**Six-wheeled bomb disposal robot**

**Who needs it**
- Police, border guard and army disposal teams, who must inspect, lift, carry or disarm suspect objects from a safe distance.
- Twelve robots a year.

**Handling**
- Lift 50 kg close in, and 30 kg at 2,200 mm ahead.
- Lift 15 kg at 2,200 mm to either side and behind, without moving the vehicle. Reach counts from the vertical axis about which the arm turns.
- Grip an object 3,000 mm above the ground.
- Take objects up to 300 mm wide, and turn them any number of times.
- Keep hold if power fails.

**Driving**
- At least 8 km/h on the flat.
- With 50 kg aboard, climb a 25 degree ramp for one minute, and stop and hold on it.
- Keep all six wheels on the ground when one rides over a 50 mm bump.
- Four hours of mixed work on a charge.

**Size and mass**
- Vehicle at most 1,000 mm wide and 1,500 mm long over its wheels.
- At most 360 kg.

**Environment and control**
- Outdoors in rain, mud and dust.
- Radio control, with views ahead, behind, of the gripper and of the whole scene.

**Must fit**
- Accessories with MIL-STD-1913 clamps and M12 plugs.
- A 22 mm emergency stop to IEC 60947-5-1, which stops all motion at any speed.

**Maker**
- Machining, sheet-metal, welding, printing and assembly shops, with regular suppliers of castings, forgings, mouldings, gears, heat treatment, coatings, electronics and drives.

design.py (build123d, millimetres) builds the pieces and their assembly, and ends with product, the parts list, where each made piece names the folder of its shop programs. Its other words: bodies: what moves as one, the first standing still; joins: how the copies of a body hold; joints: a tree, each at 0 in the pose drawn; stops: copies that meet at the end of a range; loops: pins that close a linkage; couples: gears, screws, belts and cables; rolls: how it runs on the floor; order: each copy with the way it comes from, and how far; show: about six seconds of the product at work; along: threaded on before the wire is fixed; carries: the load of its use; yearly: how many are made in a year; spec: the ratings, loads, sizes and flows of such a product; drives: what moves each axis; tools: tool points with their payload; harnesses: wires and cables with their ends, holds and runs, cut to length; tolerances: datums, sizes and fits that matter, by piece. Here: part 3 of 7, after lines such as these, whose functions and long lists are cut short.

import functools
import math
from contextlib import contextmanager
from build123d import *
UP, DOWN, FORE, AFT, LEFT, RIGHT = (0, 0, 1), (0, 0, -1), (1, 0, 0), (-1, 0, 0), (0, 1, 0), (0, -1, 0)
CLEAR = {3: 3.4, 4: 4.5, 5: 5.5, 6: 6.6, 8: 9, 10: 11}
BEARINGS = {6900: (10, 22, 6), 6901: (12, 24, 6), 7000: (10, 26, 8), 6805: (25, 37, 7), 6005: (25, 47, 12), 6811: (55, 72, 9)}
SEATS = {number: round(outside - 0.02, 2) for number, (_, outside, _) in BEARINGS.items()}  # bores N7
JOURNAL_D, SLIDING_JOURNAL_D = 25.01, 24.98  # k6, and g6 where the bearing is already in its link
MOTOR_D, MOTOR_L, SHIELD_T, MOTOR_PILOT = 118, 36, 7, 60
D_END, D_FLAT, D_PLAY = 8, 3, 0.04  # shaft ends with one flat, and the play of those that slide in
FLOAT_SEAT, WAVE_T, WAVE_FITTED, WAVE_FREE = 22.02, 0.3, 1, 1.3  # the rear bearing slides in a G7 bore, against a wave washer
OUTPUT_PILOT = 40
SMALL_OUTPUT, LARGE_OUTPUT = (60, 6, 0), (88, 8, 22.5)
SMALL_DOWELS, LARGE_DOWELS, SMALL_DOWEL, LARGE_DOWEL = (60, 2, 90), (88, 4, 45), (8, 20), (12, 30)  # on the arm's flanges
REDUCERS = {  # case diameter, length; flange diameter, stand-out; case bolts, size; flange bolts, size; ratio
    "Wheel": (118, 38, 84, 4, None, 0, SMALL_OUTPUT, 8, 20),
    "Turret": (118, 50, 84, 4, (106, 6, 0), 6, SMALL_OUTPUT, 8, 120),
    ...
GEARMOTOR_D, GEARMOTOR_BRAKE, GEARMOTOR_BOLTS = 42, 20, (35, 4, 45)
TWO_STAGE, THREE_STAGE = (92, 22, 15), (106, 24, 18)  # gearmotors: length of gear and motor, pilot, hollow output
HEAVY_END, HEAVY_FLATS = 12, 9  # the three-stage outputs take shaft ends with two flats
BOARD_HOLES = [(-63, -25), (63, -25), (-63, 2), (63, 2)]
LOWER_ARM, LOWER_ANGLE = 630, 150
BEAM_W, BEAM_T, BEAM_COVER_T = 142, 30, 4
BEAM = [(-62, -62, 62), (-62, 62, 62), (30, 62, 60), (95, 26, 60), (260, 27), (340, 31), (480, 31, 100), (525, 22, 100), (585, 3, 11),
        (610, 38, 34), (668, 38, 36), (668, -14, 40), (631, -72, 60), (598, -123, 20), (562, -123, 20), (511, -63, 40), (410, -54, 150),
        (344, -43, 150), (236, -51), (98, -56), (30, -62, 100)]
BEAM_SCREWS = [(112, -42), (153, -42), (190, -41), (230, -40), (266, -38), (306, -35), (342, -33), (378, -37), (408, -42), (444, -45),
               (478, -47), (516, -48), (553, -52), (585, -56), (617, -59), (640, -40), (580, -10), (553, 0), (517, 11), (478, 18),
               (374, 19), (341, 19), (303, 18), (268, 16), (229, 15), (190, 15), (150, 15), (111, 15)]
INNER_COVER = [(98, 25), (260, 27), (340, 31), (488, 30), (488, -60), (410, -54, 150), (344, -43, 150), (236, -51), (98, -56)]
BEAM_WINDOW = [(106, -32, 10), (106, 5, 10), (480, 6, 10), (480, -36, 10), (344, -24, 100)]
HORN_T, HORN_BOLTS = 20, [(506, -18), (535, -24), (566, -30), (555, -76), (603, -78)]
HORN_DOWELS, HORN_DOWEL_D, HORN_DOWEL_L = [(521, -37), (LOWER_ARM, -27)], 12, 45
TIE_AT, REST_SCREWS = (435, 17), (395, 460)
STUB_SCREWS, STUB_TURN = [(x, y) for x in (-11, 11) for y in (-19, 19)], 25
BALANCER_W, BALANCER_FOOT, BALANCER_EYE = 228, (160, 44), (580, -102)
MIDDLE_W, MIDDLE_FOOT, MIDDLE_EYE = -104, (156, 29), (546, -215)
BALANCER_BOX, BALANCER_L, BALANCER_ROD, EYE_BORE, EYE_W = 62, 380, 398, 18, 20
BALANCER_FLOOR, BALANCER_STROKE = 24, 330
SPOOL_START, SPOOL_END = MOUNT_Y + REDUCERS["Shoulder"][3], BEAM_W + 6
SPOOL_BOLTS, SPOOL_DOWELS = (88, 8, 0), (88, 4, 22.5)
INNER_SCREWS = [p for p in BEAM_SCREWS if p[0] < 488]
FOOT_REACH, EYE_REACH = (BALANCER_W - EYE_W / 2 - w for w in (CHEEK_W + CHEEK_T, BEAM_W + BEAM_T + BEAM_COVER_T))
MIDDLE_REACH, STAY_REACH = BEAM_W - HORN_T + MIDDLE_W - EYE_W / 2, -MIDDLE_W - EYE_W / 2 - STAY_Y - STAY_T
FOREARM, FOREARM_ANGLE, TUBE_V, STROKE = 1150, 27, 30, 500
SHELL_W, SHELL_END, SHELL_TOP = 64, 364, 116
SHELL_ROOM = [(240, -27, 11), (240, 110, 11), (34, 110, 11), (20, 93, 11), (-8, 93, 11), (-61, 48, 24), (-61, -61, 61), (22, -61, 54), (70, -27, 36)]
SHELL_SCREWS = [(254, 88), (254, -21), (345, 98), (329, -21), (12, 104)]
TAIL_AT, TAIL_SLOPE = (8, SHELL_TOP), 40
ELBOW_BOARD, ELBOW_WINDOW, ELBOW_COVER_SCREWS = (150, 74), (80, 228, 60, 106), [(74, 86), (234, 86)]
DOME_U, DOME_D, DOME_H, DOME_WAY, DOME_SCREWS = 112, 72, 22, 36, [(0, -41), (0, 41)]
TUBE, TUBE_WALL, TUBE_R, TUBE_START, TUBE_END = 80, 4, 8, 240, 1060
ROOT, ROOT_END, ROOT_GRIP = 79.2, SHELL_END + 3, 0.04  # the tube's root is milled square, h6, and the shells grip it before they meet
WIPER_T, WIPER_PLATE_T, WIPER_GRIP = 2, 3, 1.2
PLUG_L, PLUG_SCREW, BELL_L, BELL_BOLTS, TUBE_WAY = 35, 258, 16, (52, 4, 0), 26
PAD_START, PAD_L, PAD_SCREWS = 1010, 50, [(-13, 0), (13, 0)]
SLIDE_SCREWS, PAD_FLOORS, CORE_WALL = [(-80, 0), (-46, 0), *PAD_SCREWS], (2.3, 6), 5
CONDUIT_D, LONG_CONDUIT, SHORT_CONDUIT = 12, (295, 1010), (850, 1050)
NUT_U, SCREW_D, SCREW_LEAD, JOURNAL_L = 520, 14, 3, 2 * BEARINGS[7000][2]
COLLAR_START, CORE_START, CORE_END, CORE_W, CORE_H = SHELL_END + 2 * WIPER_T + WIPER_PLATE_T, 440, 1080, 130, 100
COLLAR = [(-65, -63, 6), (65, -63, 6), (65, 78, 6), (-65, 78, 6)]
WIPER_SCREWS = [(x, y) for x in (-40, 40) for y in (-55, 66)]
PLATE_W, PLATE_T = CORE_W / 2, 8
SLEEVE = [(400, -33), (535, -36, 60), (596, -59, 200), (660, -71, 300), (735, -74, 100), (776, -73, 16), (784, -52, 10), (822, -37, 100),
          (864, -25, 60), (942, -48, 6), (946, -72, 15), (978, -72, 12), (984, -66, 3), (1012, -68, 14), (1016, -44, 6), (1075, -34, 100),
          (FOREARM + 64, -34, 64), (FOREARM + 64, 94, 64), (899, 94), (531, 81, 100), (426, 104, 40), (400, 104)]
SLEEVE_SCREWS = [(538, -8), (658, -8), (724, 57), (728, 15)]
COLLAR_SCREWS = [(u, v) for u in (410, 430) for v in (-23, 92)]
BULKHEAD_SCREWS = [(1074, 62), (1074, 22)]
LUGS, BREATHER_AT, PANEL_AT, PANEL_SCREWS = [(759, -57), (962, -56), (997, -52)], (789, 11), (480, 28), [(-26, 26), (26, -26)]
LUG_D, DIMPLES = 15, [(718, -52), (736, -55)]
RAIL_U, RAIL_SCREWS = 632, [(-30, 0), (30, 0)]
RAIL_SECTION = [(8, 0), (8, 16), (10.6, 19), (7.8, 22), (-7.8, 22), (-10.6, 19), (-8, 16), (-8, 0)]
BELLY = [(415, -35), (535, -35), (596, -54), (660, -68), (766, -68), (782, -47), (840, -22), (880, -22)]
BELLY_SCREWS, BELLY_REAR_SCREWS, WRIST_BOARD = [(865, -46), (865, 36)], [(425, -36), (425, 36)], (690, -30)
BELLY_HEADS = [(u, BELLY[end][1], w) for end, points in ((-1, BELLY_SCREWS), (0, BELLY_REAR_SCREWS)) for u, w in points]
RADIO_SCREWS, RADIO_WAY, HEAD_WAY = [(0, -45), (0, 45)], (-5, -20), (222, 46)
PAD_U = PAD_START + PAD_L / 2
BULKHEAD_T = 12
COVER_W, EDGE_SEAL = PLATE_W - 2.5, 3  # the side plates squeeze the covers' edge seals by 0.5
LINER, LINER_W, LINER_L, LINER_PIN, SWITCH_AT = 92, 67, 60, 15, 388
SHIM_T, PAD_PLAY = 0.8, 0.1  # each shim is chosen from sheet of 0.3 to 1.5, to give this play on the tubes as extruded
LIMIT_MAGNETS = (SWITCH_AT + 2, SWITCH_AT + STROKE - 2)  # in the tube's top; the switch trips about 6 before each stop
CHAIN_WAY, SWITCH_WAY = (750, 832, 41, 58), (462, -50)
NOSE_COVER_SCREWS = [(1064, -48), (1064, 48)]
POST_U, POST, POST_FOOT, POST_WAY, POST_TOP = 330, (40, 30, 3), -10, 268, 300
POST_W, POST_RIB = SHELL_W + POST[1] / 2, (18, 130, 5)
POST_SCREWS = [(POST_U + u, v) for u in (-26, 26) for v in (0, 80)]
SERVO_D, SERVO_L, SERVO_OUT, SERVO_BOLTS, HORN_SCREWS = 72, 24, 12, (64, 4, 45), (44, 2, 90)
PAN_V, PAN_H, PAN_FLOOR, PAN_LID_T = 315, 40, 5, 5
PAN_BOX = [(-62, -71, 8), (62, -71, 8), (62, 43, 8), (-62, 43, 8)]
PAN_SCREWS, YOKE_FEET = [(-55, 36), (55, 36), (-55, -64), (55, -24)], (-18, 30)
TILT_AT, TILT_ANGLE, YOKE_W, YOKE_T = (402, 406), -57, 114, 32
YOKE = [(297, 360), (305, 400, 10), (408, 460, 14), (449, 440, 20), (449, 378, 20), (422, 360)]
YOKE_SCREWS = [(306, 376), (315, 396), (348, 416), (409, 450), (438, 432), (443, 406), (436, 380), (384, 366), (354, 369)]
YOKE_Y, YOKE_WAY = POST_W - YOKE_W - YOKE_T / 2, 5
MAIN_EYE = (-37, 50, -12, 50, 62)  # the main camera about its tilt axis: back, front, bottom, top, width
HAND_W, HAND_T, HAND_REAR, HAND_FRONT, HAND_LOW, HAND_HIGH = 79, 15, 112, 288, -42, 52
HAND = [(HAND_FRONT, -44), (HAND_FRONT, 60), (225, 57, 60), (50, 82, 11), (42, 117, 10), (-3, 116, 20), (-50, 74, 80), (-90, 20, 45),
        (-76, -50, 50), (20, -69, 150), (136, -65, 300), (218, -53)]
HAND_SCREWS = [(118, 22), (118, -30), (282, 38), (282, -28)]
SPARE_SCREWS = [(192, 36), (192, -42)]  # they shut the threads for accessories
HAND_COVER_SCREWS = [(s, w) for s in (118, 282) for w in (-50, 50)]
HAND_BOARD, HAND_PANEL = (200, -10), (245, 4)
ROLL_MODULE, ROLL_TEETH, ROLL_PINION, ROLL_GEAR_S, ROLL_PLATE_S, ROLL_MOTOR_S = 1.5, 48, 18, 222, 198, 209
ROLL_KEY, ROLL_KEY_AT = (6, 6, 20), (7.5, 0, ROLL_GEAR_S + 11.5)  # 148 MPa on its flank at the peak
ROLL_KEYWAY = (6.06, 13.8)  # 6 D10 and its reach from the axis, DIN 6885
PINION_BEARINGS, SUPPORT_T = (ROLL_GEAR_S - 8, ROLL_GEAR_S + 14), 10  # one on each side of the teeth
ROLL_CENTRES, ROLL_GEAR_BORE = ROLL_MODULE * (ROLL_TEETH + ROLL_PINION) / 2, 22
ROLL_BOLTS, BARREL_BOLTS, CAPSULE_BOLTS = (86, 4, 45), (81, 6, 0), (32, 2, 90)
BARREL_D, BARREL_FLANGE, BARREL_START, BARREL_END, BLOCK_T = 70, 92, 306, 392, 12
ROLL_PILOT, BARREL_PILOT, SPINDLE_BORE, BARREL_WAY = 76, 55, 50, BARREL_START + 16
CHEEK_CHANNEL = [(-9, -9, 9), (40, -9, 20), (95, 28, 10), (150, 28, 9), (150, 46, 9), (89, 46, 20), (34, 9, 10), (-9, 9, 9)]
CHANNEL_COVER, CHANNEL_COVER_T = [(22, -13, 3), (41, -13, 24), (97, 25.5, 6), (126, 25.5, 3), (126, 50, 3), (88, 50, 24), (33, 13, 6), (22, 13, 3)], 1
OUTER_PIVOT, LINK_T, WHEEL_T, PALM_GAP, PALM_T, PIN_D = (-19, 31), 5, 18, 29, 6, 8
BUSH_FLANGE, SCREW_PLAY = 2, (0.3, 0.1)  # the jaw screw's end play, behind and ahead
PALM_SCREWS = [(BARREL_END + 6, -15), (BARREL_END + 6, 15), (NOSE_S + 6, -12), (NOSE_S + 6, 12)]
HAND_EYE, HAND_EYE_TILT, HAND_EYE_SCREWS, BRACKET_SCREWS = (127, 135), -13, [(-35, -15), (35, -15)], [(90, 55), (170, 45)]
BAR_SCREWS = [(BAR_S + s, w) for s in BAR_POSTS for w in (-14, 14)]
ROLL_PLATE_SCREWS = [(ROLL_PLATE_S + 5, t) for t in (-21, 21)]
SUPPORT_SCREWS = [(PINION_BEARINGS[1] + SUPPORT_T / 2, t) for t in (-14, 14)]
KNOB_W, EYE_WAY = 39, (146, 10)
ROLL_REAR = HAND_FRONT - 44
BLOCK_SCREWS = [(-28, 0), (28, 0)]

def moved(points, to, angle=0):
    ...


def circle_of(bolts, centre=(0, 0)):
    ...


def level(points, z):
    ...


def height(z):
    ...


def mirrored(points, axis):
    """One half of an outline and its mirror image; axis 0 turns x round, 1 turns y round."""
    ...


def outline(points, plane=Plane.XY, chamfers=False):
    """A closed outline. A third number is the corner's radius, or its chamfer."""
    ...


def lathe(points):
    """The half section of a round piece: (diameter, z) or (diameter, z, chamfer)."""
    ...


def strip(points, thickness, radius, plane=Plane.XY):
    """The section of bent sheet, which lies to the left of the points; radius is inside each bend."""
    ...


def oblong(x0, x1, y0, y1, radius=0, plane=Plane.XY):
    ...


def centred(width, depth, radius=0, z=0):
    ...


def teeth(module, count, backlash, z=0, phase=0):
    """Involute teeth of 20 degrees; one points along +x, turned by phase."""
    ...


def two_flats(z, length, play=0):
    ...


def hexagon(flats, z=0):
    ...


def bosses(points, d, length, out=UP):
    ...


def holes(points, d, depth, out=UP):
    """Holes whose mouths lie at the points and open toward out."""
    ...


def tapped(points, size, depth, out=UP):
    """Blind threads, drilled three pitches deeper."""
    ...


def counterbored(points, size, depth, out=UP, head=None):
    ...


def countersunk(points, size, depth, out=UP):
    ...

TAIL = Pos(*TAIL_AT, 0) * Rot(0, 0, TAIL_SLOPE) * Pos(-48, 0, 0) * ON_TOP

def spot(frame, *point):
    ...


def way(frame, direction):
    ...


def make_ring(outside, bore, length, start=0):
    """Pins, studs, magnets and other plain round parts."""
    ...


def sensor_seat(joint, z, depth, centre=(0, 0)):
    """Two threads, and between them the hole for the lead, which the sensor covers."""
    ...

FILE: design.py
# ---------------------------------------------------------------- lower arm and balancers


def beam_core(driven):
    """The core of a beam, z = 0 to BEAM_T. The left one takes both drives; the right one carries the cable."""
    outer, inner, out, inward = (0, BEAM_T, DOWN, UP) if driven else (BEAM_T, 0, UP, DOWN)
    with BuildPart() as core:
        extrude(outline(BEAM), BEAM_T)
        extrude(outline(BEAM_WINDOW), BEAM_T, mode=Mode.SUBTRACT)
        holes([(0, 0, outer)], SEATS[6005], BEARINGS[6005][2], out)
        holes([(0, 0, outer)], 40, 13.5, out)
        tapped(level(BEAM_SCREWS, outer), 5, 10, out)
        tapped(level(INNER_SCREWS, inner), 5, 10, inward)
        tapped([(*BALANCER_EYE, outer)], 10, 21, out)
        tapped([(LOWER_ARM, 0, outer)], 6, 9, out)
        holes([(*TIE_AT, BEAM_T)], CLEAR[8], BEAM_T)
        tapped([(u, 31, BEAM_T / 2) for u in REST_SCREWS], 5, 12, LEFT)
        if driven:
            holes([(0, 0, inner)], 110, SPOOL_END - BEAM_W, inward)
            counterbored(level(circle_of(SPOOL_BOLTS) + HORN_BOLTS, outer), 10, BEAM_T, out)
            holes(level(HORN_DOWELS + circle_of(SPOOL_DOWELS), outer), HORN_DOWEL_D, BEAM_T, out)
        else:
            extrude(outline([(-9, -9, 9), (-9, 9, 9), (40, 9, 20), (125, -4), (125, -22), (40, -9, 20)]), 14, mode=Mode.SUBTRACT)
            end = moved([(-50, 9), (9, 9), (9, -9), (-54, -9)], (LOWER_ARM, 0), STUB_TURN)
            extrude(outline([(465, -6), *((*p, 9) for p in end), (465, -24)]), 14, mode=Mode.SUBTRACT)
            tapped(level(moved(STUB_SCREWS, (LOWER_ARM, 0), STUB_TURN), inner), 5, 9, inward)
    return core.part


def make_left_beam():
    return beam_core(True)


def make_right_beam():
    return beam_core(False)


@functools.cache
def make_outer_beam_cover():
    with BuildPart() as cover:
        extrude(outline(BEAM), BEAM_COVER_T)
        Hole(21)
        for points, size in ((BEAM_SCREWS, 5), ([BALANCER_EYE], 10), ([(LOWER_ARM, 0)], 6), ([TIE_AT], 8)):
            holes(level(points, BEAM_COVER_T), CLEAR[size], BEAM_COVER_T)
    return cover.part


@functools.cache
def make_inner_beam_cover():
    with BuildPart() as cover:
        extrude(outline(INNER_COVER), BEAM_COVER_T)
        holes(level(INNER_SCREWS, BEAM_COVER_T), CLEAR[5], BEAM_COVER_T)
        holes([(*TIE_AT, BEAM_COVER_T)], CLEAR[8], BEAM_COVER_T)
    return cover.part


def make_elbow_horn():
    """Joins the elbow reducer's flange to the left beam, and takes the middle balancer."""
    u, v = MIDDLE_EYE
    with BuildPart() as horn:
        extrude(outline([(491, 2, 8), (565, 8, 20), (598, 57, 45), (687, 57, 57), (687, -40, 57), (612, -110, 60), (u + 18, v - 26, 20), (u - 26, v - 16, 20),
                         (530, -85, 40), (491, -40, 10)]), HORN_T)
        bosses([(LOWER_ARM, 0, HORN_T)], OUTPUT_PILOT - 0.1, 2.5)
        counterbored(level(circle_of(LARGE_OUTPUT, (LOWER_ARM, 0)), 0), 10, HORN_T, DOWN)
        holes(level(HORN_BOLTS + [MIDDLE_EYE], HORN_T), 10, HORN_T)
        holes(level(HORN_DOWELS + circle_of(LARGE_DOWELS, (LOWER_ARM, 0)), HORN_T), HORN_DOWEL_D, HORN_T)
    return horn.part


def hollow_stub(reach):
    """An idle pivot with the cable on its axis; reach is from its foot to the bearing, in which it floats."""
    with BuildPart() as stub:
        revolve(lathe([(17, 0, 2), (60, 0), (60, 5, 0.5), (28.5, 5), (28.5, reach), (SLIDING_JOURNAL_D, reach), (SLIDING_JOURNAL_D, reach + 7, 0.5), (17, reach + 7, 1)]), Axis.Z)
        countersunk(level(STUB_SCREWS, 5), 5, 5)
    return stub.part


def make_elbow_stub():
    return hollow_stub(BEAM_W - SHELL_W)


def make_wrist_stub():
    return hollow_stub(HAND_W - PLATE_W - PLATE_T)


@functools.cache
def make_elbow_cap():
    with BuildPart() as cap:
        revolve(lathe([(0, 0), (60, 0), (60, 6, 2), (42, 6), (40, 9), (0, 9)]), Axis.Z)
        countersunk([(0, 0, 9)], 6, 9)
    return cap.part


def make_tie_bar():
    half = BEAM_W - BEAM_COVER_T
    with BuildPart() as bar:
        Cylinder(11, 2 * half)
        tapped([(0, 0, half)], 8, 20)
        tapped([(0, 0, -half)], 8, 20, DOWN)
    return bar.part


@functools.cache
def make_tie_plate():
    with BuildPart() as plate:
        extrude(outline([(-34, -8, 5), (28, -12, 6), (28, 8, 6), (2, 28, 8), (-34, 6, 5)]), 6)
        Hole(CLEAR[8] / 2)
    return plate.part


@functools.cache
def make_rest_pad():
    with BuildPart() as pad:
        extrude(outline([(340, 31), (492, 31), (512, 46, 1), (385, 46, 30), (340, 35)]), 20)
        countersunk([(u, 46, 10) for u in REST_SCREWS], 5, 15, LEFT)
    return pad.part


@functools.cache
def make_balancer_barrel():
    """A profile cylinder of 50 bore, after ISO 15552; z runs from the foot's eye along the rod."""
    with BuildPart() as barrel:
        extrude(centred(BALANCER_BOX - 3, BALANCER_BOX - 3, 9, 55), 274)
        with Locations((0, 0, 192)):
            with PolarLocations(BALANCER_BOX / 2 - 2, 4):
                with Locations((0, -12), (0, 12)):
                    Box(5, 4, 274, mode=Mode.SUBTRACT)
        for z in (22, 329):
            extrude(centred(BALANCER_BOX, BALANCER_BOX, 6, z), 33)
        bosses([(0, 0, 362)], 32, BALANCER_L - 362)
        holes(level(circle_of((65, 4, 45)), 362), 10, 4)
        extrude(outline([(-18, 22), (-18, -18, 18), (18, -18, 18), (18, 22)], Plane.YZ), EYE_W / 2, both=True)
        holes([(EYE_W / 2, 0, 0)], EYE_BORE, EYE_W, FORE)
        holes([(0, 0, BALANCER_L)], 16.1, 40)
        holes([(0, 0, BALANCER_FLOOR)], 50, BALANCER_STROKE + 5, DOWN)
    return barrel.part


@functools.cache
def make_balancer_rod():
    with BuildPart() as rod:
        revolve(lathe([(0, -14), (19, -14), (19, -32), (16, -32), (16, 5 - BALANCER_ROD), (49.9, 5 - BALANCER_ROD), (49.9, -BALANCER_ROD), (0, -BALANCER_ROD)]), Axis.Z)
        extrude(hexagon(22, -40), 8)
        bosses([(-EYE_W / 2, 0, 0)], 38, EYE_W, FORE)
        holes([(EYE_W / 2, 0, 0)], EYE_BORE, EYE_W, FORE)
    return rod.part


@functools.cache
def balancer_pin(reach):
    with BuildPart() as pin:
        revolve(lathe([(10.5, 0), (32, 0, 0.5), (32, reach - 0.2, 3), (EYE_BORE - 0.06, reach - 0.2), (EYE_BORE - 0.06, reach + EYE_W + 0.2, 0.5), (10.5, reach + EYE_W + 0.2)]), Axis.Z)
    return pin.part


def make_foot_pin():
    return balancer_pin(FOOT_REACH)


def make_eye_pin():
    return balancer_pin(EYE_REACH)


def make_stay_pin():
    return balancer_pin(STAY_REACH)


def make_middle_pin():
    return balancer_pin(MIDDLE_REACH)


@functools.cache
def make_pin_cap():
    with BuildPart() as cap:
        revolve(lathe([(CLEAR[10], 0), (28, 0), (28, 7, 1), (22.4, 7), (CLEAR[10], 1.3)]), Axis.Z)
    return cap.part


# ---------------------------------------------------------------- forearm and telescope


ELBOW_BOLTS = [p for k, p in enumerate(circle_of(REDUCERS["Elbow"][4])) if k not in (5, 6, 14, 15)]  # four holes lie under the housing's walls


def shell_outline(r, u=TAIL_AT[0], plane=Plane.XY):
    """The elbow housing from the side; r is its radius round the elbow, and its tail slopes down from u."""
    v = SHELL_TOP
    return outline([(SHELL_END, -33), (SHELL_END, v), (u, v, 30), (-r, v - (u + r) * math.tan(math.radians(TAIL_SLOPE)), 30), (-r, -r, r), (45, -r, 60), (r + 18, -33, 30)], plane)


def elbow_shell(side):
    """Half of the elbow housing, open at z = 0; the two halves close on the fixed tube."""
    face, out, inward, floor = side * SHELL_W, (0, 0, side), (0, 0, -side), 8 if side > 0 else 12
    with BuildPart() as shell:
        extrude(shell_outline(67), face)
        if side > 0:
            chamfer(shell.edges().group_by(Axis.Z)[-1], 3)
        else:
            extrude(shell_outline(REDUCERS["Elbow"][0] / 2, -4, height(face)), floor)
        extrude(outline(SHELL_ROOM), side * (SHELL_W - floor), mode=Mode.SUBTRACT)
        extrude(oblong(TUBE_START - 20, SHELL_END, TUBE_V - ROOT / 2, TUBE_V + ROOT / 2), side * (ROOT - ROOT_GRIP) / 2, mode=Mode.SUBTRACT)
        counterbored([(PLUG_SCREW, TUBE_V, face)], 8, SHELL_W, out)
        extrude(oblong(DOME_U - DOME_WAY / 2, DOME_U + DOME_WAY / 2, SHELL_TOP - 10, SHELL_TOP), side * DOME_WAY / 2, mode=Mode.SUBTRACT)
        holes([(DOME_U, SHELL_TOP, w) for _, w in DOME_SCREWS if w * side > 0], 4, 7, LEFT)
        holes([tuple(spot(TAIL, x, y, 1)) for x, y in RADIO_SCREWS if y * side < 0], 5, 13, tuple(way(TAIL, UP)))
        if side > 0:
            counterbored(level(SHELL_SCREWS, face), 6, SHELL_W)
            holes([(0, 0, face)], SEATS[6805], BEARINGS[6805][2])
            holes([(0, 0, face)], 33, floor)
            sensor_seat("Elbow", face, floor)
            tapped(level(POST_SCREWS, face), 5, 12)
            holes(level(moved([(x, -y) for x, y in BOARD_HOLES], ELBOW_BOARD), face), 3, floor)
            holes([tuple(spot(TAIL, *RADIO_WAY, 1))], 13, 13, tuple(way(TAIL, UP)))
            holes([(HEAD_WAY[0], SHELL_TOP, HEAD_WAY[1])], 12, 7, LEFT)
        else:
            tapped(level(SHELL_SCREWS, 0), 6, 15, inward)
            holes([(0, 0, face)], MOTOR_D + 0.2, floor, out)
            holes(level(ELBOW_BOLTS, face), 8, floor, out)
            extrude(oblong(*ELBOW_WINDOW, 8, height(face)), floor, mode=Mode.SUBTRACT)
            holes(level(ELBOW_COVER_SCREWS, face), 4, floor, out)
    return shell.part


def make_right_elbow_shell():
    return elbow_shell(1)


def make_left_elbow_shell():
    return elbow_shell(-1)


def make_elbow_cover():
    """Closes the window through which the elbow board is changed."""
    u0, u1, v0, v1 = ELBOW_WINDOW
    with BuildPart() as cover:
        extrude(outline([(u0 - 12, v0 - 8, 25), (u1 + 12, v0 - 8, 8), (u1 + 12, v1 + 8, 8), (u0 - 12, v1 + 8, 8)]), 3)
        holes(level(ELBOW_COVER_SCREWS, 3), CLEAR[4], 3)
    return cover.part


def make_elbow_dome():
    """Closes the opening over the elbow drive's plugs."""
    with BuildPart() as dome:
        bosses([(0, 0, 0)], DOME_D, DOME_H)
        fillet(dome.edges().group_by(Axis.Z)[-1], 12)
        bosses([(0, 0, 0)], DOME_D + 22, 4)
        revolve(lathe([(0, 0), (52, 0), (24, DOME_H - 5), (0, DOME_H - 5)]), Axis.Z, mode=Mode.SUBTRACT)
        holes(level(DOME_SCREWS, 4), CLEAR[4], 4)
    return dome.part


ANTENNAS = [Pos(14, y, 14) * Rot(0, TAIL_SLOPE, 0) * Pos(0, 0, 23) for y in (-88, 88)]


def make_radio():
    with BuildPart() as radio:
        extrude(centred(60, 204, 6), 30)
        extrude(oblong(-30, 30, 51, 102), 11, mode=Mode.SUBTRACT)  # clears the elbow reducer
        with Locations(*ANTENNAS):
            Cylinder(9, 16, align=(Align.CENTER, Align.CENTER, Align.MAX))
            Hole(4, 10)
        bosses([(-26, -82, 12)], 20, 52, tuple(way(Rot(0, TAIL_SLOPE - 15, 0), AFT)))
        bosses([(-30, y, 18) for y in (-30, 20)], 18, 18, AFT)
        counterbored(level(RADIO_SCREWS, 30), 5, 30, head=7)
    return radio.part


@functools.cache
def make_antenna():
    with BuildPart() as antenna:
        revolve(lathe([(0, -8), (8, -8), (8, 0), (13, 0), (13, 14, 2), (7, 18), (6, 120), (8, 121), (8, 134, 1.5), (0, 134)]), Axis.Z)
    return antenna.part


def make_fixed_tube():
    with BuildPart() as tube:
        with BuildSketch(Plane.YZ.offset(TUBE_START)):
            RectangleRounded(TUBE, TUBE, TUBE_R)
            RectangleRounded(TUBE - 2 * TUBE_WALL, TUBE - 2 * TUBE_WALL, TUBE_R - TUBE_WALL, mode=Mode.SUBTRACT)
        extrude(amount=TUBE_END - TUBE_START)
        with BuildSketch(Plane.YZ.offset(TUBE_START)):
            Rectangle(TUBE + 2, TUBE + 2)
            Rectangle(ROOT, ROOT, mode=Mode.SUBTRACT)
        extrude(amount=ROOT_END - TUBE_START, mode=Mode.SUBTRACT)
        for out in (UP, DOWN, LEFT, RIGHT):
            holes([(PAD_U + u, out[1] * TUBE / 2, out[2] * TUBE / 2) for u, _ in (PAD_SCREWS if out[2] else SLIDE_SCREWS)], 4, TUBE_WALL, out)
        for out in (UP, DOWN):
            holes([(PLUG_SCREW, 0, out[2] * TUBE / 2)], CLEAR[8], TUBE_WALL, out)
        extrude(oblong(PAD_START, TUBE_END - 8, 14, 31, 8, height(TUBE / 2)), -TUBE_WALL, mode=Mode.SUBTRACT)
        holes([(u, TUBE / 2, 0) for u in LIMIT_MAGNETS], 6.1, TUBE_WALL, LEFT)
    return tube.part


def cable_tube(start, end):
    """Bonded into a corner of the telescope, it keeps the cable from what slides and turns there."""
    with BuildPart() as tube:
        bosses([(0, 0, 0)], CONDUIT_D, end - start)
        Hole(CONDUIT_D / 2 - 1)
    return tube.part


def make_long_cable_tube():
    return cable_tube(*LONG_CONDUIT)


def make_short_cable_tube():
    return cable_tube(*SHORT_CONDUIT)


def make_tube_plug():
    side = TUBE - 2 * TUBE_WALL - 0.4
    with BuildPart() as plug:
        extrude(centred(side, side, 5), PLUG_L)
        Hole(10.5)
        holes([(0, 0, 0)], SEATS[7000], JOURNAL_L, DOWN)
        holes([(-TUBE_WAY, TUBE_WAY, PLUG_L)], 13, PLUG_L)
        tapped(level(circle_of(BELL_BOLTS), 0), 4, 9, DOWN)
        for out in (FORE, AFT):
            tapped([(out[0] * side / 2, 0, PLUG_SCREW - TUBE_START)], 8, 14, out)
    return plug.part


@functools.cache
def make_screw_bearing(outer):
    """A ring of an angular contact bearing; a pair takes the lead screw's thrust."""
    bore, outside, width = BEARINGS[7000]
    seat, race = outside if outer else bore, 16 + 0.1 * outer
    with BuildPart() as ring:
        revolve(lathe([(seat, 0, 0.3), (seat, width, 0.3), (race, width), (race, 6), (race + 4, width / 2), (race, 2), (race, 0)]), Axis.Z)
    return ring.part


def make_motor_bell():
    with BuildPart() as bell:
        revolve(lathe([(TWO_STAGE[1], 0, 0.3), (60, 0, 0.5), (60, BELL_L, 0.5), (TWO_STAGE[1], BELL_L, 0.3)]), Axis.Z)
        counterbored(level(circle_of(GEARMOTOR_BOLTS), BELL_L), 4, BELL_L, head=7)
        holes(level(circle_of(BELL_BOLTS), BELL_L), CLEAR[4], BELL_L)
    return bell.part


def make_lead_screw():
    end = -BELL_L - 10
    with BuildPart() as screw:
        revolve(lathe([(0, end), (D_END + 0.02, end, 0.5), (D_END + 0.02, -11), (10, -11), (10, 0), (10.01, 0), (10.01, JOURNAL_L), (SCREW_D, JOURNAL_L),
                       (SCREW_D, TUBE_END - TUBE_START - 10, 1), (0, TUBE_END - TUBE_START - 10)]), Axis.Z)
        extrude(oblong(D_FLAT, 6, -6, 6, plane=height(end)), 14, mode=Mode.SUBTRACT)
    return screw.part


def make_lead_nut():
    with BuildPart() as nut:
        revolve(lathe([(SCREW_D + 0.1, -25), (30, -25, 1), (30, 0), (20, 0), (20, 14, 1), (SCREW_D + 0.1, 14)]), Axis.Z)
    return nut.part


def make_push_tube():
    with BuildPart() as tube:
        bosses([(0, 0, 0)], 25, CORE_END - BULKHEAD_T - NUT_U)
        Hole(8.5)
        holes([(0, 0, 0)], 20, 18, DOWN)
        holes([(0, 0, 0)], 18.5, 23, DOWN)
    return tube.part

def make_sleeve_bulkhead():
    half = CORE_W / 2 - CORE_WALL - 0.2
    with BuildPart() as wall:
        extrude(centred(2 * half, CORE_H - 2 * CORE_WALL - 0.6, 3), BULKHEAD_T)
        Hole(6.5)
        holes([(-46, -31, BULKHEAD_T)], 22, BULKHEAD_T)
        for out in (FORE, AFT):
            tapped([(out[0] * half, v - TUBE_V, BULKHEAD_T / 2) for _, v in BULKHEAD_SCREWS], 6, 15, out)
    return wall.part


@functools.cache
def slide_plate(thickness, floor=None):
    with BuildPart() as plate:
        extrude(oblong(CORE_START + STROKE - PAD_U, PAD_L / 2, -31, 31, 4), thickness)
        holes(level(SLIDE_SCREWS, thickness), CLEAR[4], thickness)
        if floor:
            holes(level(SLIDE_SCREWS, thickness), 8.5, thickness - floor)
    return plate.part


@functools.cache
def make_slide_pad():
    """Its tail stops the collar at the end of the stroke."""
    return slide_plate((CORE_H - TUBE) / 2 - CORE_WALL - SHIM_T - PAD_PLAY, PAD_FLOORS[0] - SHIM_T)


@functools.cache
def make_slide_shim():
    return slide_plate(SHIM_T)


@functools.cache
def side_plate(thickness, floor=None):
    with BuildPart() as plate:
        extrude(centred(PAD_L, 22, 4), thickness)
        holes(level(PAD_SCREWS, thickness), CLEAR[4], thickness)
        if floor:
            holes(level(PAD_SCREWS, thickness), 8.5, thickness - floor)
    return plate.part


@functools.cache
def make_side_pad():
    return side_plate((CORE_W - TUBE) / 2 - CORE_WALL - SHIM_T - PAD_PLAY, PAD_FLOORS[1] - SHIM_T)


@functools.cache
def make_side_shim():
    return side_plate(SHIM_T)


def make_sleeve_collar():
    length = CORE_START - COLLAR_START
    with BuildPart() as collar:
        extrude(outline(COLLAR), length)
        extrude(centred(LINER, LINER, 12), LINER_L + 0.1, mode=Mode.SUBTRACT)
        extrude(centred(TUBE + 5, TUBE + 5, 11), length, mode=Mode.SUBTRACT)
        tapped(level(WIPER_SCREWS, 0), 4, 10, DOWN)
        for out, face in ((FORE, PLATE_W), (AFT, PLATE_W), (LEFT, COLLAR[2][1]), (RIGHT, -COLLAR[0][1])):
            holes([(out[0] * face, out[1] * face, LINER_L / 2 + LINER_PIN)], SMALL_DOWEL[0], face - LINER / 2, out)
        for out in (FORE, AFT):
            tapped([(out[0] * PLATE_W, v - TUBE_V, u - COLLAR_START) for u, v in COLLAR_SCREWS], 6, 14, out)
        tapped([(x, COLLAR[2][1], SWITCH_AT - COLLAR_START) for x in (-14, 14)], 4, 9, LEFT)
        holes([(0, COLLAR[2][1], SWITCH_AT - COLLAR_START)], 10.5, COLLAR[2][1] - LINER / 2, LEFT)
        tapped([(w, COLLAR[0][1], u - COLLAR_START) for u, w in BELLY_REAR_SCREWS], 4, 9, RIGHT)
    return collar.part


@functools.cache
def liner_plate(thickness):
    with BuildPart() as plate:
        extrude(centred(LINER_L, LINER_W, 2), thickness)
        holes([(LINER_PIN, 0, thickness)], SMALL_DOWEL[0] + 0.2, thickness)
    return plate.part


def make_collar_liner():
    """One of four, each on its shim and a dowel; the wiper plate shuts them in."""
    return liner_plate((LINER - TUBE) / 2 - SHIM_T - PAD_PLAY)


def make_liner_shim():
    return liner_plate(SHIM_T)


def make_wiper_plate():
    with BuildPart() as plate:
        extrude(outline(COLLAR), WIPER_PLATE_T)
        extrude(centred(TUBE + 4, TUBE + 4, TUBE_R + 2), WIPER_PLATE_T, mode=Mode.SUBTRACT)
        countersunk(level(WIPER_SCREWS, 0), 4, WIPER_PLATE_T, DOWN)
    return plate.part


def tube_seal(edge, points=()):
    """Rubber sheet whose window is stretched over the fixed tube."""
    with BuildPart() as seal:
        extrude(edge, WIPER_T)
        extrude(centred(TUBE - WIPER_GRIP, TUBE - WIPER_GRIP, TUBE_R - WIPER_GRIP / 2), WIPER_T, mode=Mode.SUBTRACT)
        if points:
            holes(level(points, WIPER_T), CLEAR[4], WIPER_T)
    return seal.part


def make_wiper():
    return tube_seal(outline(COLLAR), WIPER_SCREWS)


def make_root_seal():
    """Bonded to the front of the elbow housing, it shuts the corners of the tube's seat."""
    return tube_seal(centred(TUBE + 24, TUBE + 24, TUBE_R))


def make_limit_switch():
    """Its nose ends behind the upper liner, 7 from the magnets."""
    with BuildPart() as switch:
        extrude(centred(16, 38, 3), 3)
        extrude(centred(26, 16, 3), 14)
        bosses([(0, 0, 0)], 10, COLLAR[2][1] - LINER / 2 - 0.5, DOWN)
        holes([(0, -14, 3), (0, 14, 3)], CLEAR[4], 3)
    return switch.part


def make_sleeve_core():
    top = CORE_H / 2
    with BuildPart() as core:
        with BuildSketch(Plane.YZ.offset(CORE_START)):
            Rectangle(CORE_H, CORE_W)
            Rectangle(CORE_H - 2 * CORE_WALL, CORE_W - 2 * CORE_WALL, mode=Mode.SUBTRACT)
        extrude(amount=CORE_END - CORE_START)
        for out in (UP, DOWN):
            holes(level(moved(SLEEVE_SCREWS, (0, -TUBE_V)), out[2] * PLATE_W), 5, CORE_WALL, out)
            holes(level(moved(BULKHEAD_SCREWS, (0, -TUBE_V)), out[2] * PLATE_W), CLEAR[6], CORE_WALL, out)
        holes(level(moved([BREATHER_AT], (0, -TUBE_V)), PLATE_W), 7, CORE_WALL)
        holes([(RAIL_U + u, top, 0) for u, _ in RAIL_SCREWS], 5, CORE_WALL, LEFT)
        holes([(u, top, w) for u, w in NOSE_COVER_SCREWS], 4, CORE_WALL, LEFT)
        holes([(SWITCH_WAY[0], top, SWITCH_WAY[1])], 12, CORE_H, LEFT)
        extrude(oblong(*CHAIN_WAY, 8, Plane.XZ.offset(top)), -CORE_WALL, mode=Mode.SUBTRACT)
        holes([(u, -top, w) for u, w in BELLY_SCREWS + NOSE_COVER_SCREWS], 4, CORE_WALL, RIGHT)
        holes([(u, -top, w) for u, w in moved(BOARD_HOLES, WRIST_BOARD)], 3, CORE_WALL, RIGHT)
    return core.part


def sleeve_plate(driven):
    with BuildPart() as plate:
        extrude(outline(SLEEVE), PLATE_T)
        holes(level(SLEEVE_SCREWS, PLATE_T), CLEAR[5], PLATE_T)
        holes(level(COLLAR_SCREWS + BULKHEAD_SCREWS, PLATE_T), CLEAR[6], PLATE_T)
        holes(level(LUGS[:2], PLATE_T), LUG_D + 0.2, PLATE_T)
        holes(level(LUGS[2:], PLATE_T), 11, PLATE_T)
        if driven:
            holes([(FOREARM, TUBE_V, PLATE_T)], 86, PLATE_T)
            holes(level(circle_of(REDUCERS["Wrist"][4], (FOREARM, TUBE_V)), PLATE_T), CLEAR[6], PLATE_T)
        else:
            holes([(FOREARM, TUBE_V, PLATE_T)], SEATS[6805], BEARINGS[6805][2])
            holes([(FOREARM, TUBE_V, PLATE_T)], 33, PLATE_T)
            sensor_seat("Wrist", PLATE_T, PLATE_T, (FOREARM, TUBE_V))
            holes([(*BREATHER_AT, PLATE_T)], 10, PLATE_T)
            holes(level(DIMPLES, PLATE_T), 9, 3)
            holes(level(moved(PANEL_SCREWS, PANEL_AT), PLATE_T), 4, PLATE_T)
            holes([(*PANEL_AT, PLATE_T)], 30, PLATE_T)
            extrude(oblong(PANEL_AT[0] - 7, PANEL_AT[0] + 7, -31, PANEL_AT[1], 7), 5, mode=Mode.SUBTRACT)
    return plate.part


def make_left_sleeve_plate():
    return sleeve_plate(True)


def make_right_sleeve_plate():
    return sleeve_plate(False)


def make_lug_tube():
    """Leads the rear lashing eye through the sealed belly."""
    return make_ring(LUG_D, LUG_D - 2, 2 * (PLATE_W + PLATE_T))


def make_belly_cover():
    with BuildPart() as cover:
        extrude(strip(BELLY, 2, 3), COVER_W, both=True)
        holes(BELLY_HEADS, CLEAR[4], 2, RIGHT)
    return cover.part


def make_belly_seal():
    with BuildPart() as seal:
        extrude(strip(BELLY, 2, 3), EDGE_SEAL)
    return seal.part


def wrist_section():
    top, r = CORE_H / 2, 61
    leg = strip([(1050, top), (1082, top), (1112, r), (FOREARM, r)], 2, 3)
    with BuildSketch() as section:
        with Locations((FOREARM, 0)):
            Circle(r + 2)
            Circle(r, mode=Mode.SUBTRACT)
            Rectangle(2 * r, 3 * r, align=(Align.MAX, Align.CENTER), mode=Mode.SUBTRACT)
        add(leg)
        mirror(leg, Plane.XZ)
    return section.sketch


NOSE_COVER_HEADS = {out: [(u, out[1] * (CORE_H / 2 + 2), w) for u, w in NOSE_COVER_SCREWS] for out in (LEFT, RIGHT)}


@functools.cache
def make_wrist_cover():
    """Wraps the wrist drive between the two side plates, from the top of the core to its underside."""
    with BuildPart() as cover:
        extrude(wrist_section(), COVER_W, both=True)
        for out, heads in NOSE_COVER_HEADS.items():
            holes(heads, CLEAR[4], 2, out)
    return cover.part


@functools.cache
def make_wrist_seal():
    with BuildPart() as seal:
        extrude(wrist_section(), EDGE_SEAL, UP)
    return seal.part


def make_accessory_rail():
    """MIL-STD-1913: 21.2 wide, slots of 5.2 at a pitch of 10."""
    with BuildPart() as rail:
        extrude(outline(RAIL_SECTION, Plane.YZ), 47, both=True)
        with Locations((0, 0, 22)):
            with GridLocations(10, 0, 9, 1):
                Box(5.2, 24, 6, mode=Mode.SUBTRACT)
        counterbored(level(RAIL_SCREWS, 22), 5, 22, head=11)
    return rail.part


def make_breather():
    with BuildPart() as plug:
        revolve(lathe([(0, -7), (10, -7), (10, 0), (30, 0), (30, 4, 1.5), (0, 4)]), Axis.Z)
        extrude(hexagon(8, 4), -3, mode=Mode.SUBTRACT)
    return plug.part


@functools.cache
def make_socket_panel():
    sockets = [(x, y) for x in (-11, 11) for y in (-11, 11)]
    with BuildPart() as panel:
        extrude(centred(62, 62, 4), 3)
        bosses(level(sockets, 3), 16, 9)
        holes(level(sockets, 12), 10, 7)
        holes(level(PANEL_SCREWS, 3), CLEAR[4], 3)
    return panel.part


# ---------------------------------------------------------------- camera post and head


def make_camera_post():
    with BuildPart() as post:
        with BuildSketch():
            Rectangle(*POST[:2])
            Rectangle(POST[0] - 2 * POST[2], POST[1] - 2 * POST[2], mode=Mode.SUBTRACT)
        extrude(amount=POST_TOP - POST_FOOT)
        holes([(-POST[0] / 2, 0, POST_WAY - POST_FOOT)], 12, POST[2], AFT)
    return post.part


def make_post_rib():
    width, length, thickness = POST_RIB
    with BuildPart() as rib:
        extrude(outline([(0, 0), (0, -length), (3, -length), (width, -12), (width, 0)]), thickness)
    return rib.part


def make_post_flange():
    with BuildPart() as flange:
        extrude(oblong(-56, 40, -32, 32, 14), 8)
        holes(level(circle_of(HORN_SCREWS), 8), CLEAR[4], 8)
        Hole(8.5)
    return flange.part


def make_post_clamp():
    """Its legs stand 0.5 off the housing, so that the screws squeeze the post."""
    with BuildPart() as clamp:
        extrude(oblong(POST_U - 33, POST_U + 33, POST_FOOT, 112, 4, height(0.5)), POST[1] + 5.5)
        chamfer(clamp.edges().group_by(Axis.Z)[-1], 1.5)
        extrude(oblong(POST_U - POST[0] / 2 - 0.1, POST_U + POST[0] / 2 + 0.1, POST_FOOT, 112), POST[1], mode=Mode.SUBTRACT)
        holes(level(POST_SCREWS, POST[1] + 6), CLEAR[5], POST[1] + 6)
    return clamp.part


@functools.cache
def make_head_servo():
    with BuildPart() as case:
        revolve(lathe([(0, -SERVO_L), (SERVO_D, -SERVO_L, 2), (SERVO_D, 0), (40.1, 0), (40.1, -4), (46, -4), (46, -10), (0, -10)]), Axis.Z)
        holes(level(circle_of(SERVO_BOLTS), 0), 3, 8)
    return case.part


@functools.cache
def make_head_servo_output():
    with BuildPart() as output:
        revolve(lathe([(0, -9.9), (45.8, -9.9), (45.8, -4.1), (40, -4.1), (40, 0.5), (52, 0.5), (52, SERVO_OUT, 0.5), (0, SERVO_OUT)]), Axis.Z)
        holes(level(circle_of(HORN_SCREWS), SERVO_OUT), 4, 10)
        extrude(centred(10, 7, z=SERVO_OUT), -6, mode=Mode.SUBTRACT)
    return output.part


def make_pan_box():
    with BuildPart() as box:
        extrude(outline(PAN_BOX), PAN_H)
        chamfer(box.edges().group_by(Axis.Z)[0], 3)
        extrude(oblong(-49, 49, -66, 39, 12, height(PAN_FLOOR)), PAN_H, mode=Mode.SUBTRACT)
        Hole(27)
        countersunk(level(circle_of(SERVO_BOLTS), 0), 3, PAN_FLOOR, DOWN)
        tapped(level(PAN_SCREWS, PAN_H), 4, 9)
    return box.part


def make_pan_lid():
    with BuildPart() as lid:
        extrude(outline(PAN_BOX), PAN_LID_T)
        holes(level(PAN_SCREWS + [(x, YOKE_Y) for x in YOKE_FEET], PAN_LID_T), CLEAR[4], PAN_LID_T)
        holes([(YOKE_WAY, YOKE_Y, PAN_LID_T)], 14, PAN_LID_T)
    return lid.part


def make_tilt_housing():
    foot = YOKE[0][1]
    with BuildPart() as housing:
        extrude(outline(YOKE), YOKE_T)
        holes([(*TILT_AT, YOKE_T)], SERVO_D + 2, YOKE_T - PAN_FLOOR)
        extrude(oblong(323, 380, 378, 402, 8, height(PAN_FLOOR)), YOKE_T, mode=Mode.SUBTRACT)
        holes([(*TILT_AT, YOKE_T)], 54, YOKE_T)
        countersunk(level(circle_of(SERVO_BOLTS, TILT_AT), 0), 3, PAN_FLOOR, DOWN)
        tapped(level(YOKE_SCREWS, YOKE_T), 4, 9)
        tapped([(POST_U + u, foot, YOKE_T / 2) for u in YOKE_FEET], 4, 9, RIGHT)
        holes([(POST_U + YOKE_WAY, foot, YOKE_T / 2)], 14, 26, RIGHT)
    return housing.part


def make_tilt_cover():
    with BuildPart() as cover:
        extrude(outline(YOKE), 3)
        holes(level(YOKE_SCREWS, 3), CLEAR[4], 3)
    return cover.part


def make_main_camera():
    back, front, bottom, top, width = MAIN_EYE
    with BuildPart() as camera:
        extrude(oblong(bottom, top, -width, 0, 6, Plane.YZ.offset(back)), front - back)
        chamfer(camera.edges().group_by(Axis.X)[0], 4)
        holes([(front, 25, -width / 2)], 36, 3, FORE)
        holes([(front, -2, -width / 2 + w) for w in (-18, 0, 18)], 10, 2, FORE)
        counterbored(level(moved(circle_of(HORN_SCREWS), (0, 0), 90), -width), 4, width, DOWN, head=width - 8)
    return camera.part


def make_camera_hood():
    """z runs along the view; the hood is bonded over the camera's nose."""
    half = MAIN_EYE[4] / 2 + 0.15
    with BuildPart() as hood:
        extrude(centred(2 * half + 4, 2 * half + 4, 8), 68)
        extrude(centred(2 * half, 2 * half, 6), 68, mode=Mode.SUBTRACT)
        extrude(outline([(-40, 30), (14, 40), (30, 68), (-40, 68)], Plane.YZ), 40, both=True, mode=Mode.SUBTRACT)
    return hood.part


# ---------------------------------------------------------------- gripper


def make_right_hand_cheek():
    with BuildPart() as cheek:
        extrude(outline(HAND), HAND_T)
        chamfer(cheek.edges().group_by(Axis.Z)[-1], 3)
        extrude(outline(CHEEK_CHANNEL), 12, mode=Mode.SUBTRACT)
        extrude(outline(CHANNEL_COVER), CHANNEL_COVER_T, mode=Mode.SUBTRACT)
        tapped(level(STUB_SCREWS, 0), 5, 8.5, DOWN)
        tapped(level(moved(BOARD_HOLES, HAND_BOARD), 0), 3, 6, DOWN)
        holes(level(HAND_SCREWS, HAND_T), CLEAR[6], HAND_T)
        tapped(level(moved(PANEL_SCREWS, HAND_PANEL, 90), HAND_T), 4, 7)
        holes([(*HAND_PANEL, HAND_T)], 30, HAND_T)
        holes([(30, -20, HAND_T)], 13, 3)
        holes(level(SPARE_SCREWS, HAND_T), 6, HAND_T)
    return cheek.part


def make_channel_cover():
    """Bonded in flush, from under the wrist stub to inside the rear wall."""
    with BuildPart() as cover:
        with BuildSketch():
            add(outline(CHANNEL_COVER))
            offset(amount=-0.15)
        extrude(amount=CHANNEL_COVER_T)
    return cover.part


def make_left_hand_cheek():
    with BuildPart() as cheek:
        extrude(outline(HAND), -HAND_T)
        chamfer(cheek.edges().group_by(Axis.Z)[0], 3)
        countersunk(level(circle_of(SMALL_OUTPUT), -HAND_T), 8, HAND_T, DOWN)
        bosses([(0, 0, 0)], OUTPUT_PILOT - 0.1, 2.5)
        holes(level(circle_of(SMALL_DOWELS), 0), SMALL_DOWEL[0], HAND_T)
        holes(level(HAND_SCREWS, 0), CLEAR[6], HAND_T)
        holes(level(ROLL_PLATE_SCREWS + SUPPORT_SCREWS, 0), CLEAR[5], HAND_T)
        holes(level(BRACKET_SCREWS, 0), 6, HAND_T)
    return cheek.part


def hand_wall(front):
    with BuildPart() as wall:
        extrude(oblong(-HAND_W, HAND_W, HAND_LOW, HAND_HIGH), BLOCK_T)
        for out in (FORE, AFT):
            tapped([(out[0] * HAND_W, t, BLOCK_T / 2) for _, t in (HAND_SCREWS[2:] if front else HAND_SCREWS[:2])], 6, 12, out)
        for out, t in ((LEFT, HAND_HIGH), (RIGHT, HAND_LOW)):
            tapped([(w, t, BLOCK_T / 2) for _, w in HAND_COVER_SCREWS[:2]], 4, 9, out)
        if front:
            Hole(ROLL_PILOT / 2)
            holes(level(circle_of(ROLL_BOLTS), BLOCK_T), 5, BLOCK_T)
            tapped([(-KNOB_W, HAND_LOW, BLOCK_T / 2)], 6, 10, RIGHT)
        else:
            deep = HAND_REAR - ROLL_MOTOR_S + THREE_STAGE[0] + GEARMOTOR_BRAKE + 1  # a closed well for the roll motor's tail
            bosses([(ROLL_CENTRES, 0, 0)], GEARMOTOR_D + 8, deep + 3, DOWN)
            holes([(ROLL_CENTRES, 0, BLOCK_T)], GEARMOTOR_D + 2, BLOCK_T + deep)
    return wall.part


def make_hand_rear_wall():
    return hand_wall(False)


def make_hand_front_wall():
    return hand_wall(True)


def make_hand_top_cover():
    with BuildPart() as cover:
        extrude(oblong(HAND_REAR, HAND_FRONT, 0.3 - HAND_W, HAND_W - 0.3), 3)
        holes(level(HAND_COVER_SCREWS + BAR_SCREWS, 3), CLEAR[4], 3)
        holes([(*EYE_WAY, 3)], 12, 3)
    return cover.part


def make_hand_bottom_cover():
    with BuildPart() as cover:
        extrude(oblong(HAND_REAR, HAND_FRONT, 0.3 - HAND_W, HAND_W - 0.3), 3)
        holes(level(HAND_COVER_SCREWS, 3), CLEAR[4], 3)
        holes([(HAND_FRONT - BLOCK_T / 2, KNOB_W, 3)], CLEAR[6], 3)
    return cover.part


def make_star_knob():
    with BuildPart() as knob:
        revolve(lathe([(0, -11), (6, -11), (6, 0), (12, 0), (12, 22), (18, 24), (18, 32), (50, 34), (50, 46, 3), (0, 48)]), Axis.Z)
        holes(level(circle_of((58, 6, 0)), 50), 18, 20)
    return knob.part


def make_roll_housing():
    rear, bore, front, wall = SEATS[6005], SEATS[6811], HAND_FRONT + BEARINGS[6811][2], HAND_FRONT - BLOCK_T
    with BuildPart() as housing:
        revolve(lathe([(rear, ROLL_REAR, 0.5), (64, ROLL_REAR, 1), (64, wall), (ROLL_PILOT - 0.05, wall, 0.5), (ROLL_PILOT - 0.05, HAND_FRONT), (100, HAND_FRONT),
                       (100, front, 0.5), (bore, front, 0.5), (bore, HAND_FRONT), (67, HAND_FRONT), (67, HAND_FRONT - 1), (57, HAND_FRONT - 1), (57, ROLL_REAR + 15),
                       (42, ROLL_REAR + 15), (42, ROLL_REAR + 12), (rear, ROLL_REAR + 12)]), Axis.Z)
        countersunk(level(circle_of(ROLL_BOLTS), front), 5, front - HAND_FRONT)
    return housing.part


def make_roll_spindle():
    """The jaw motor's tail lies in its hollow front, and the wires pass beside it."""
    end, floor, shoulder, journal = ROLL_GEAR_S - 11, ROLL_REAR + 22, HAND_FRONT + BEARINGS[6811][2], BEARINGS[6811][0] + 0.01
    with BuildPart() as spindle:
        revolve(lathe([(12, end, 0.5), (20, end, 0.7), (20, ROLL_GEAR_S - 1.5), (18.4, ROLL_GEAR_S - 1.5), (18.4, ROLL_GEAR_S + 0.5), (21.98, ROLL_GEAR_S + 0.5),
                       (21.98, ROLL_REAR + 0.5), (JOURNAL_D, ROLL_REAR + 0.5, 0.5), (JOURNAL_D, floor - 6, 2), (54.6, floor - 6, 1), (54.6, HAND_FRONT - 1),
                       (journal, HAND_FRONT), (journal, shoulder), (59, shoulder), (59, BARREL_START - 7), (BARREL_FLANGE, BARREL_START - 7, 0.5),
                       (BARREL_FLANGE, BARREL_START, 0.5), (BARREL_PILOT - 0.05, BARREL_START), (BARREL_PILOT - 0.05, BARREL_START + 2, 0.5),
                       (SPINDLE_BORE, BARREL_START + 2, 0.5), (SPINDLE_BORE, floor), (12, floor, 2)]), Axis.Z)
        holes(level(circle_of(BARREL_BOLTS), BARREL_START), 5, 7)
        with BuildSketch(Plane.YZ.offset(ROLL_KEY_AT[0])):
            with Locations((0, ROLL_KEY_AT[2])):
                SlotOverall(ROLL_KEY[2], ROLL_KEY[0], rotation=90)
        extrude(amount=5, mode=Mode.SUBTRACT)
    return spindle.part


def make_roll_gear(stock=0):
    """Its flanks and the pinion's are hardened: they bear 1000 MPa at 38 N m. Stock is what the bore keeps for grinding."""
    with BuildPart() as gear:
        extrude(teeth(ROLL_MODULE, ROLL_TEETH, 0.12), 12)
        bosses([(0, 0, 12)], 31, ROLL_REAR - ROLL_GEAR_S - 12)
        Hole((ROLL_GEAR_BORE - stock) / 2)
        extrude(oblong(0, ROLL_KEYWAY[1], -ROLL_KEYWAY[0] / 2, ROLL_KEYWAY[0] / 2), ROLL_REAR - ROLL_GEAR_S, mode=Mode.SUBTRACT)
    return gear.part


def make_roll_pinion():
    end = ROLL_MOTOR_S - ROLL_GEAR_S - 11
    with BuildPart() as pinion:
        extrude(teeth(ROLL_MODULE, ROLL_PINION, 0.12), 12)
        revolve(lathe([(0, 20), (10.01, 20, 0.5), (10.01, 14), (13, 14), (13, 0), (15, 0), (15, -2), (HEAVY_END + 0.01, -2), (HEAVY_END + 0.01, end, 0.5), (0, end)]), Axis.Z)
        two_flats(end, 14.5)
    return pinion.part


def make_roll_motor_plate():
    top = PINION_BEARINGS[0] + BEARINGS[6901][2] - ROLL_PLATE_S
    with BuildPart() as plate:
        extrude(outline(mirrored([(-24, -28, 8), (HAND_W, -28)], 1)), 10)
        holes([(0, 0, 10)], 14, 10)
        holes(level(circle_of(CAPSULE_BOLTS), 10), 3, 10)
        bosses([(ROLL_CENTRES, 0, 10)], 54, top - 10)
        holes([(ROLL_CENTRES, 0, 0)], GEARMOTOR_D + 1, ROLL_MOTOR_S - ROLL_PLATE_S, DOWN)
        holes([(ROLL_CENTRES, 0, top)], SEATS[6901], top)  # one bore for the motor's pilot and the pinion's bearing
        counterbored(level(circle_of(GEARMOTOR_BOLTS, (ROLL_CENTRES, 0)), top), 4, top)
        tapped([(HAND_W, t, 5) for _, t in ROLL_PLATE_SCREWS], 5, 11.5, FORE)
    return plate.part


@functools.cache
def make_pinion_support():
    """Slides onto the pinion's outer bearing, and is then screwed to the cheek."""
    with BuildPart() as support:
        extrude(outline(mirrored([(ROLL_CENTRES - 16, -20, 14), (HAND_W, -20)], 1)), SUPPORT_T)
        holes([(ROLL_CENTRES, 0, SUPPORT_T)], FLOAT_SEAT, SUPPORT_T)
        tapped([(HAND_W, t, SUPPORT_T / 2) for _, t in SUPPORT_SCREWS], 5, 11.5, FORE)
    return support.part


def make_roll_slip_ring():
    with BuildPart() as stator:
        revolve(lathe([(0, -34), (22, -34, 1), (22, -3), (40, -3), (40, 0), (12.1, 0), (12.1, -6), (16, -6), (16, -28), (0, -28)]), Axis.Z)
        holes(level(circle_of(CAPSULE_BOLTS), 0), CLEAR[3], 3)
    return stator.part


def make_roll_slip_rotor():
    with BuildPart() as rotor:
        revolve(lathe([(0, -27.9), (15.8, -27.9), (15.8, -6.1), (12, -6.1), (12, 12), (12.12, 12.5), (12.12, 22, 0.5), (0, 22)]), Axis.Z)
    return rotor.part


def make_jaw_barrel():
    length, pilot, bore = BARREL_END - BARREL_START, THREE_STAGE[1], GEARMOTOR_D + 2
    with BuildPart() as barrel:
        revolve(lathe([(BARREL_PILOT, 0, 0.5), (BARREL_FLANGE, 0, 0.5), (BARREL_FLANGE, 5, 0.5), (BARREL_D, 5), (BARREL_D, length, 1), (pilot, length), (pilot, length - 5),
                       (bore, length - 5), (bore, 28), (SPINDLE_BORE, 25), (SPINDLE_BORE, 2.5), (BARREL_PILOT, 2.5)]), Axis.Z)
        holes(level(circle_of(BARREL_BOLTS), 5), CLEAR[5], 5)
        countersunk(level(circle_of(GEARMOTOR_BOLTS), length), 4, 5)
        tapped(level(BLOCK_SCREWS, length), 6, 14)
        holes([(0, BARREL_D / 2, BARREL_WAY - BARREL_START)], 7, 14, LEFT)
    return barrel.part


def make_palm_block():
    with BuildPart() as block:
        extrude(centred(BARREL_D + 2, PALM_GAP), BLOCK_T)
        Hole(HEAVY_END / 2 + 2)
        counterbored(level(BLOCK_SCREWS, BLOCK_T), 6, BLOCK_T, head=7)
        for out in (LEFT, RIGHT):
            tapped([(w, out[1] * PALM_GAP / 2, BLOCK_T / 2) for _, w in PALM_SCREWS[:2]], 5, 9.5, out)
    return block.part


def make_nose_block():
    with BuildPart() as block:
        extrude(centred(36, PALM_GAP), BLOCK_T)
        Hole(7)
        for out in (LEFT, RIGHT):
            tapped([(w, out[1] * PALM_GAP / 2, BLOCK_T / 2) for _, w in PALM_SCREWS[2:]], 5, 9.5, out)
    return block.part


def make_screw_bush(bore=10):
    with BuildPart() as bush:
        revolve(lathe([(bore, BUSH_FLANGE, 0.3), (19, BUSH_FLANGE), (19, 0), (bore + 4.03, 0), (bore + 4.03, -11, 0.5), (bore, -11)]), Axis.Z)
    return bush.part


def make_palm_bush():
    return make_screw_bush(HEAVY_END)
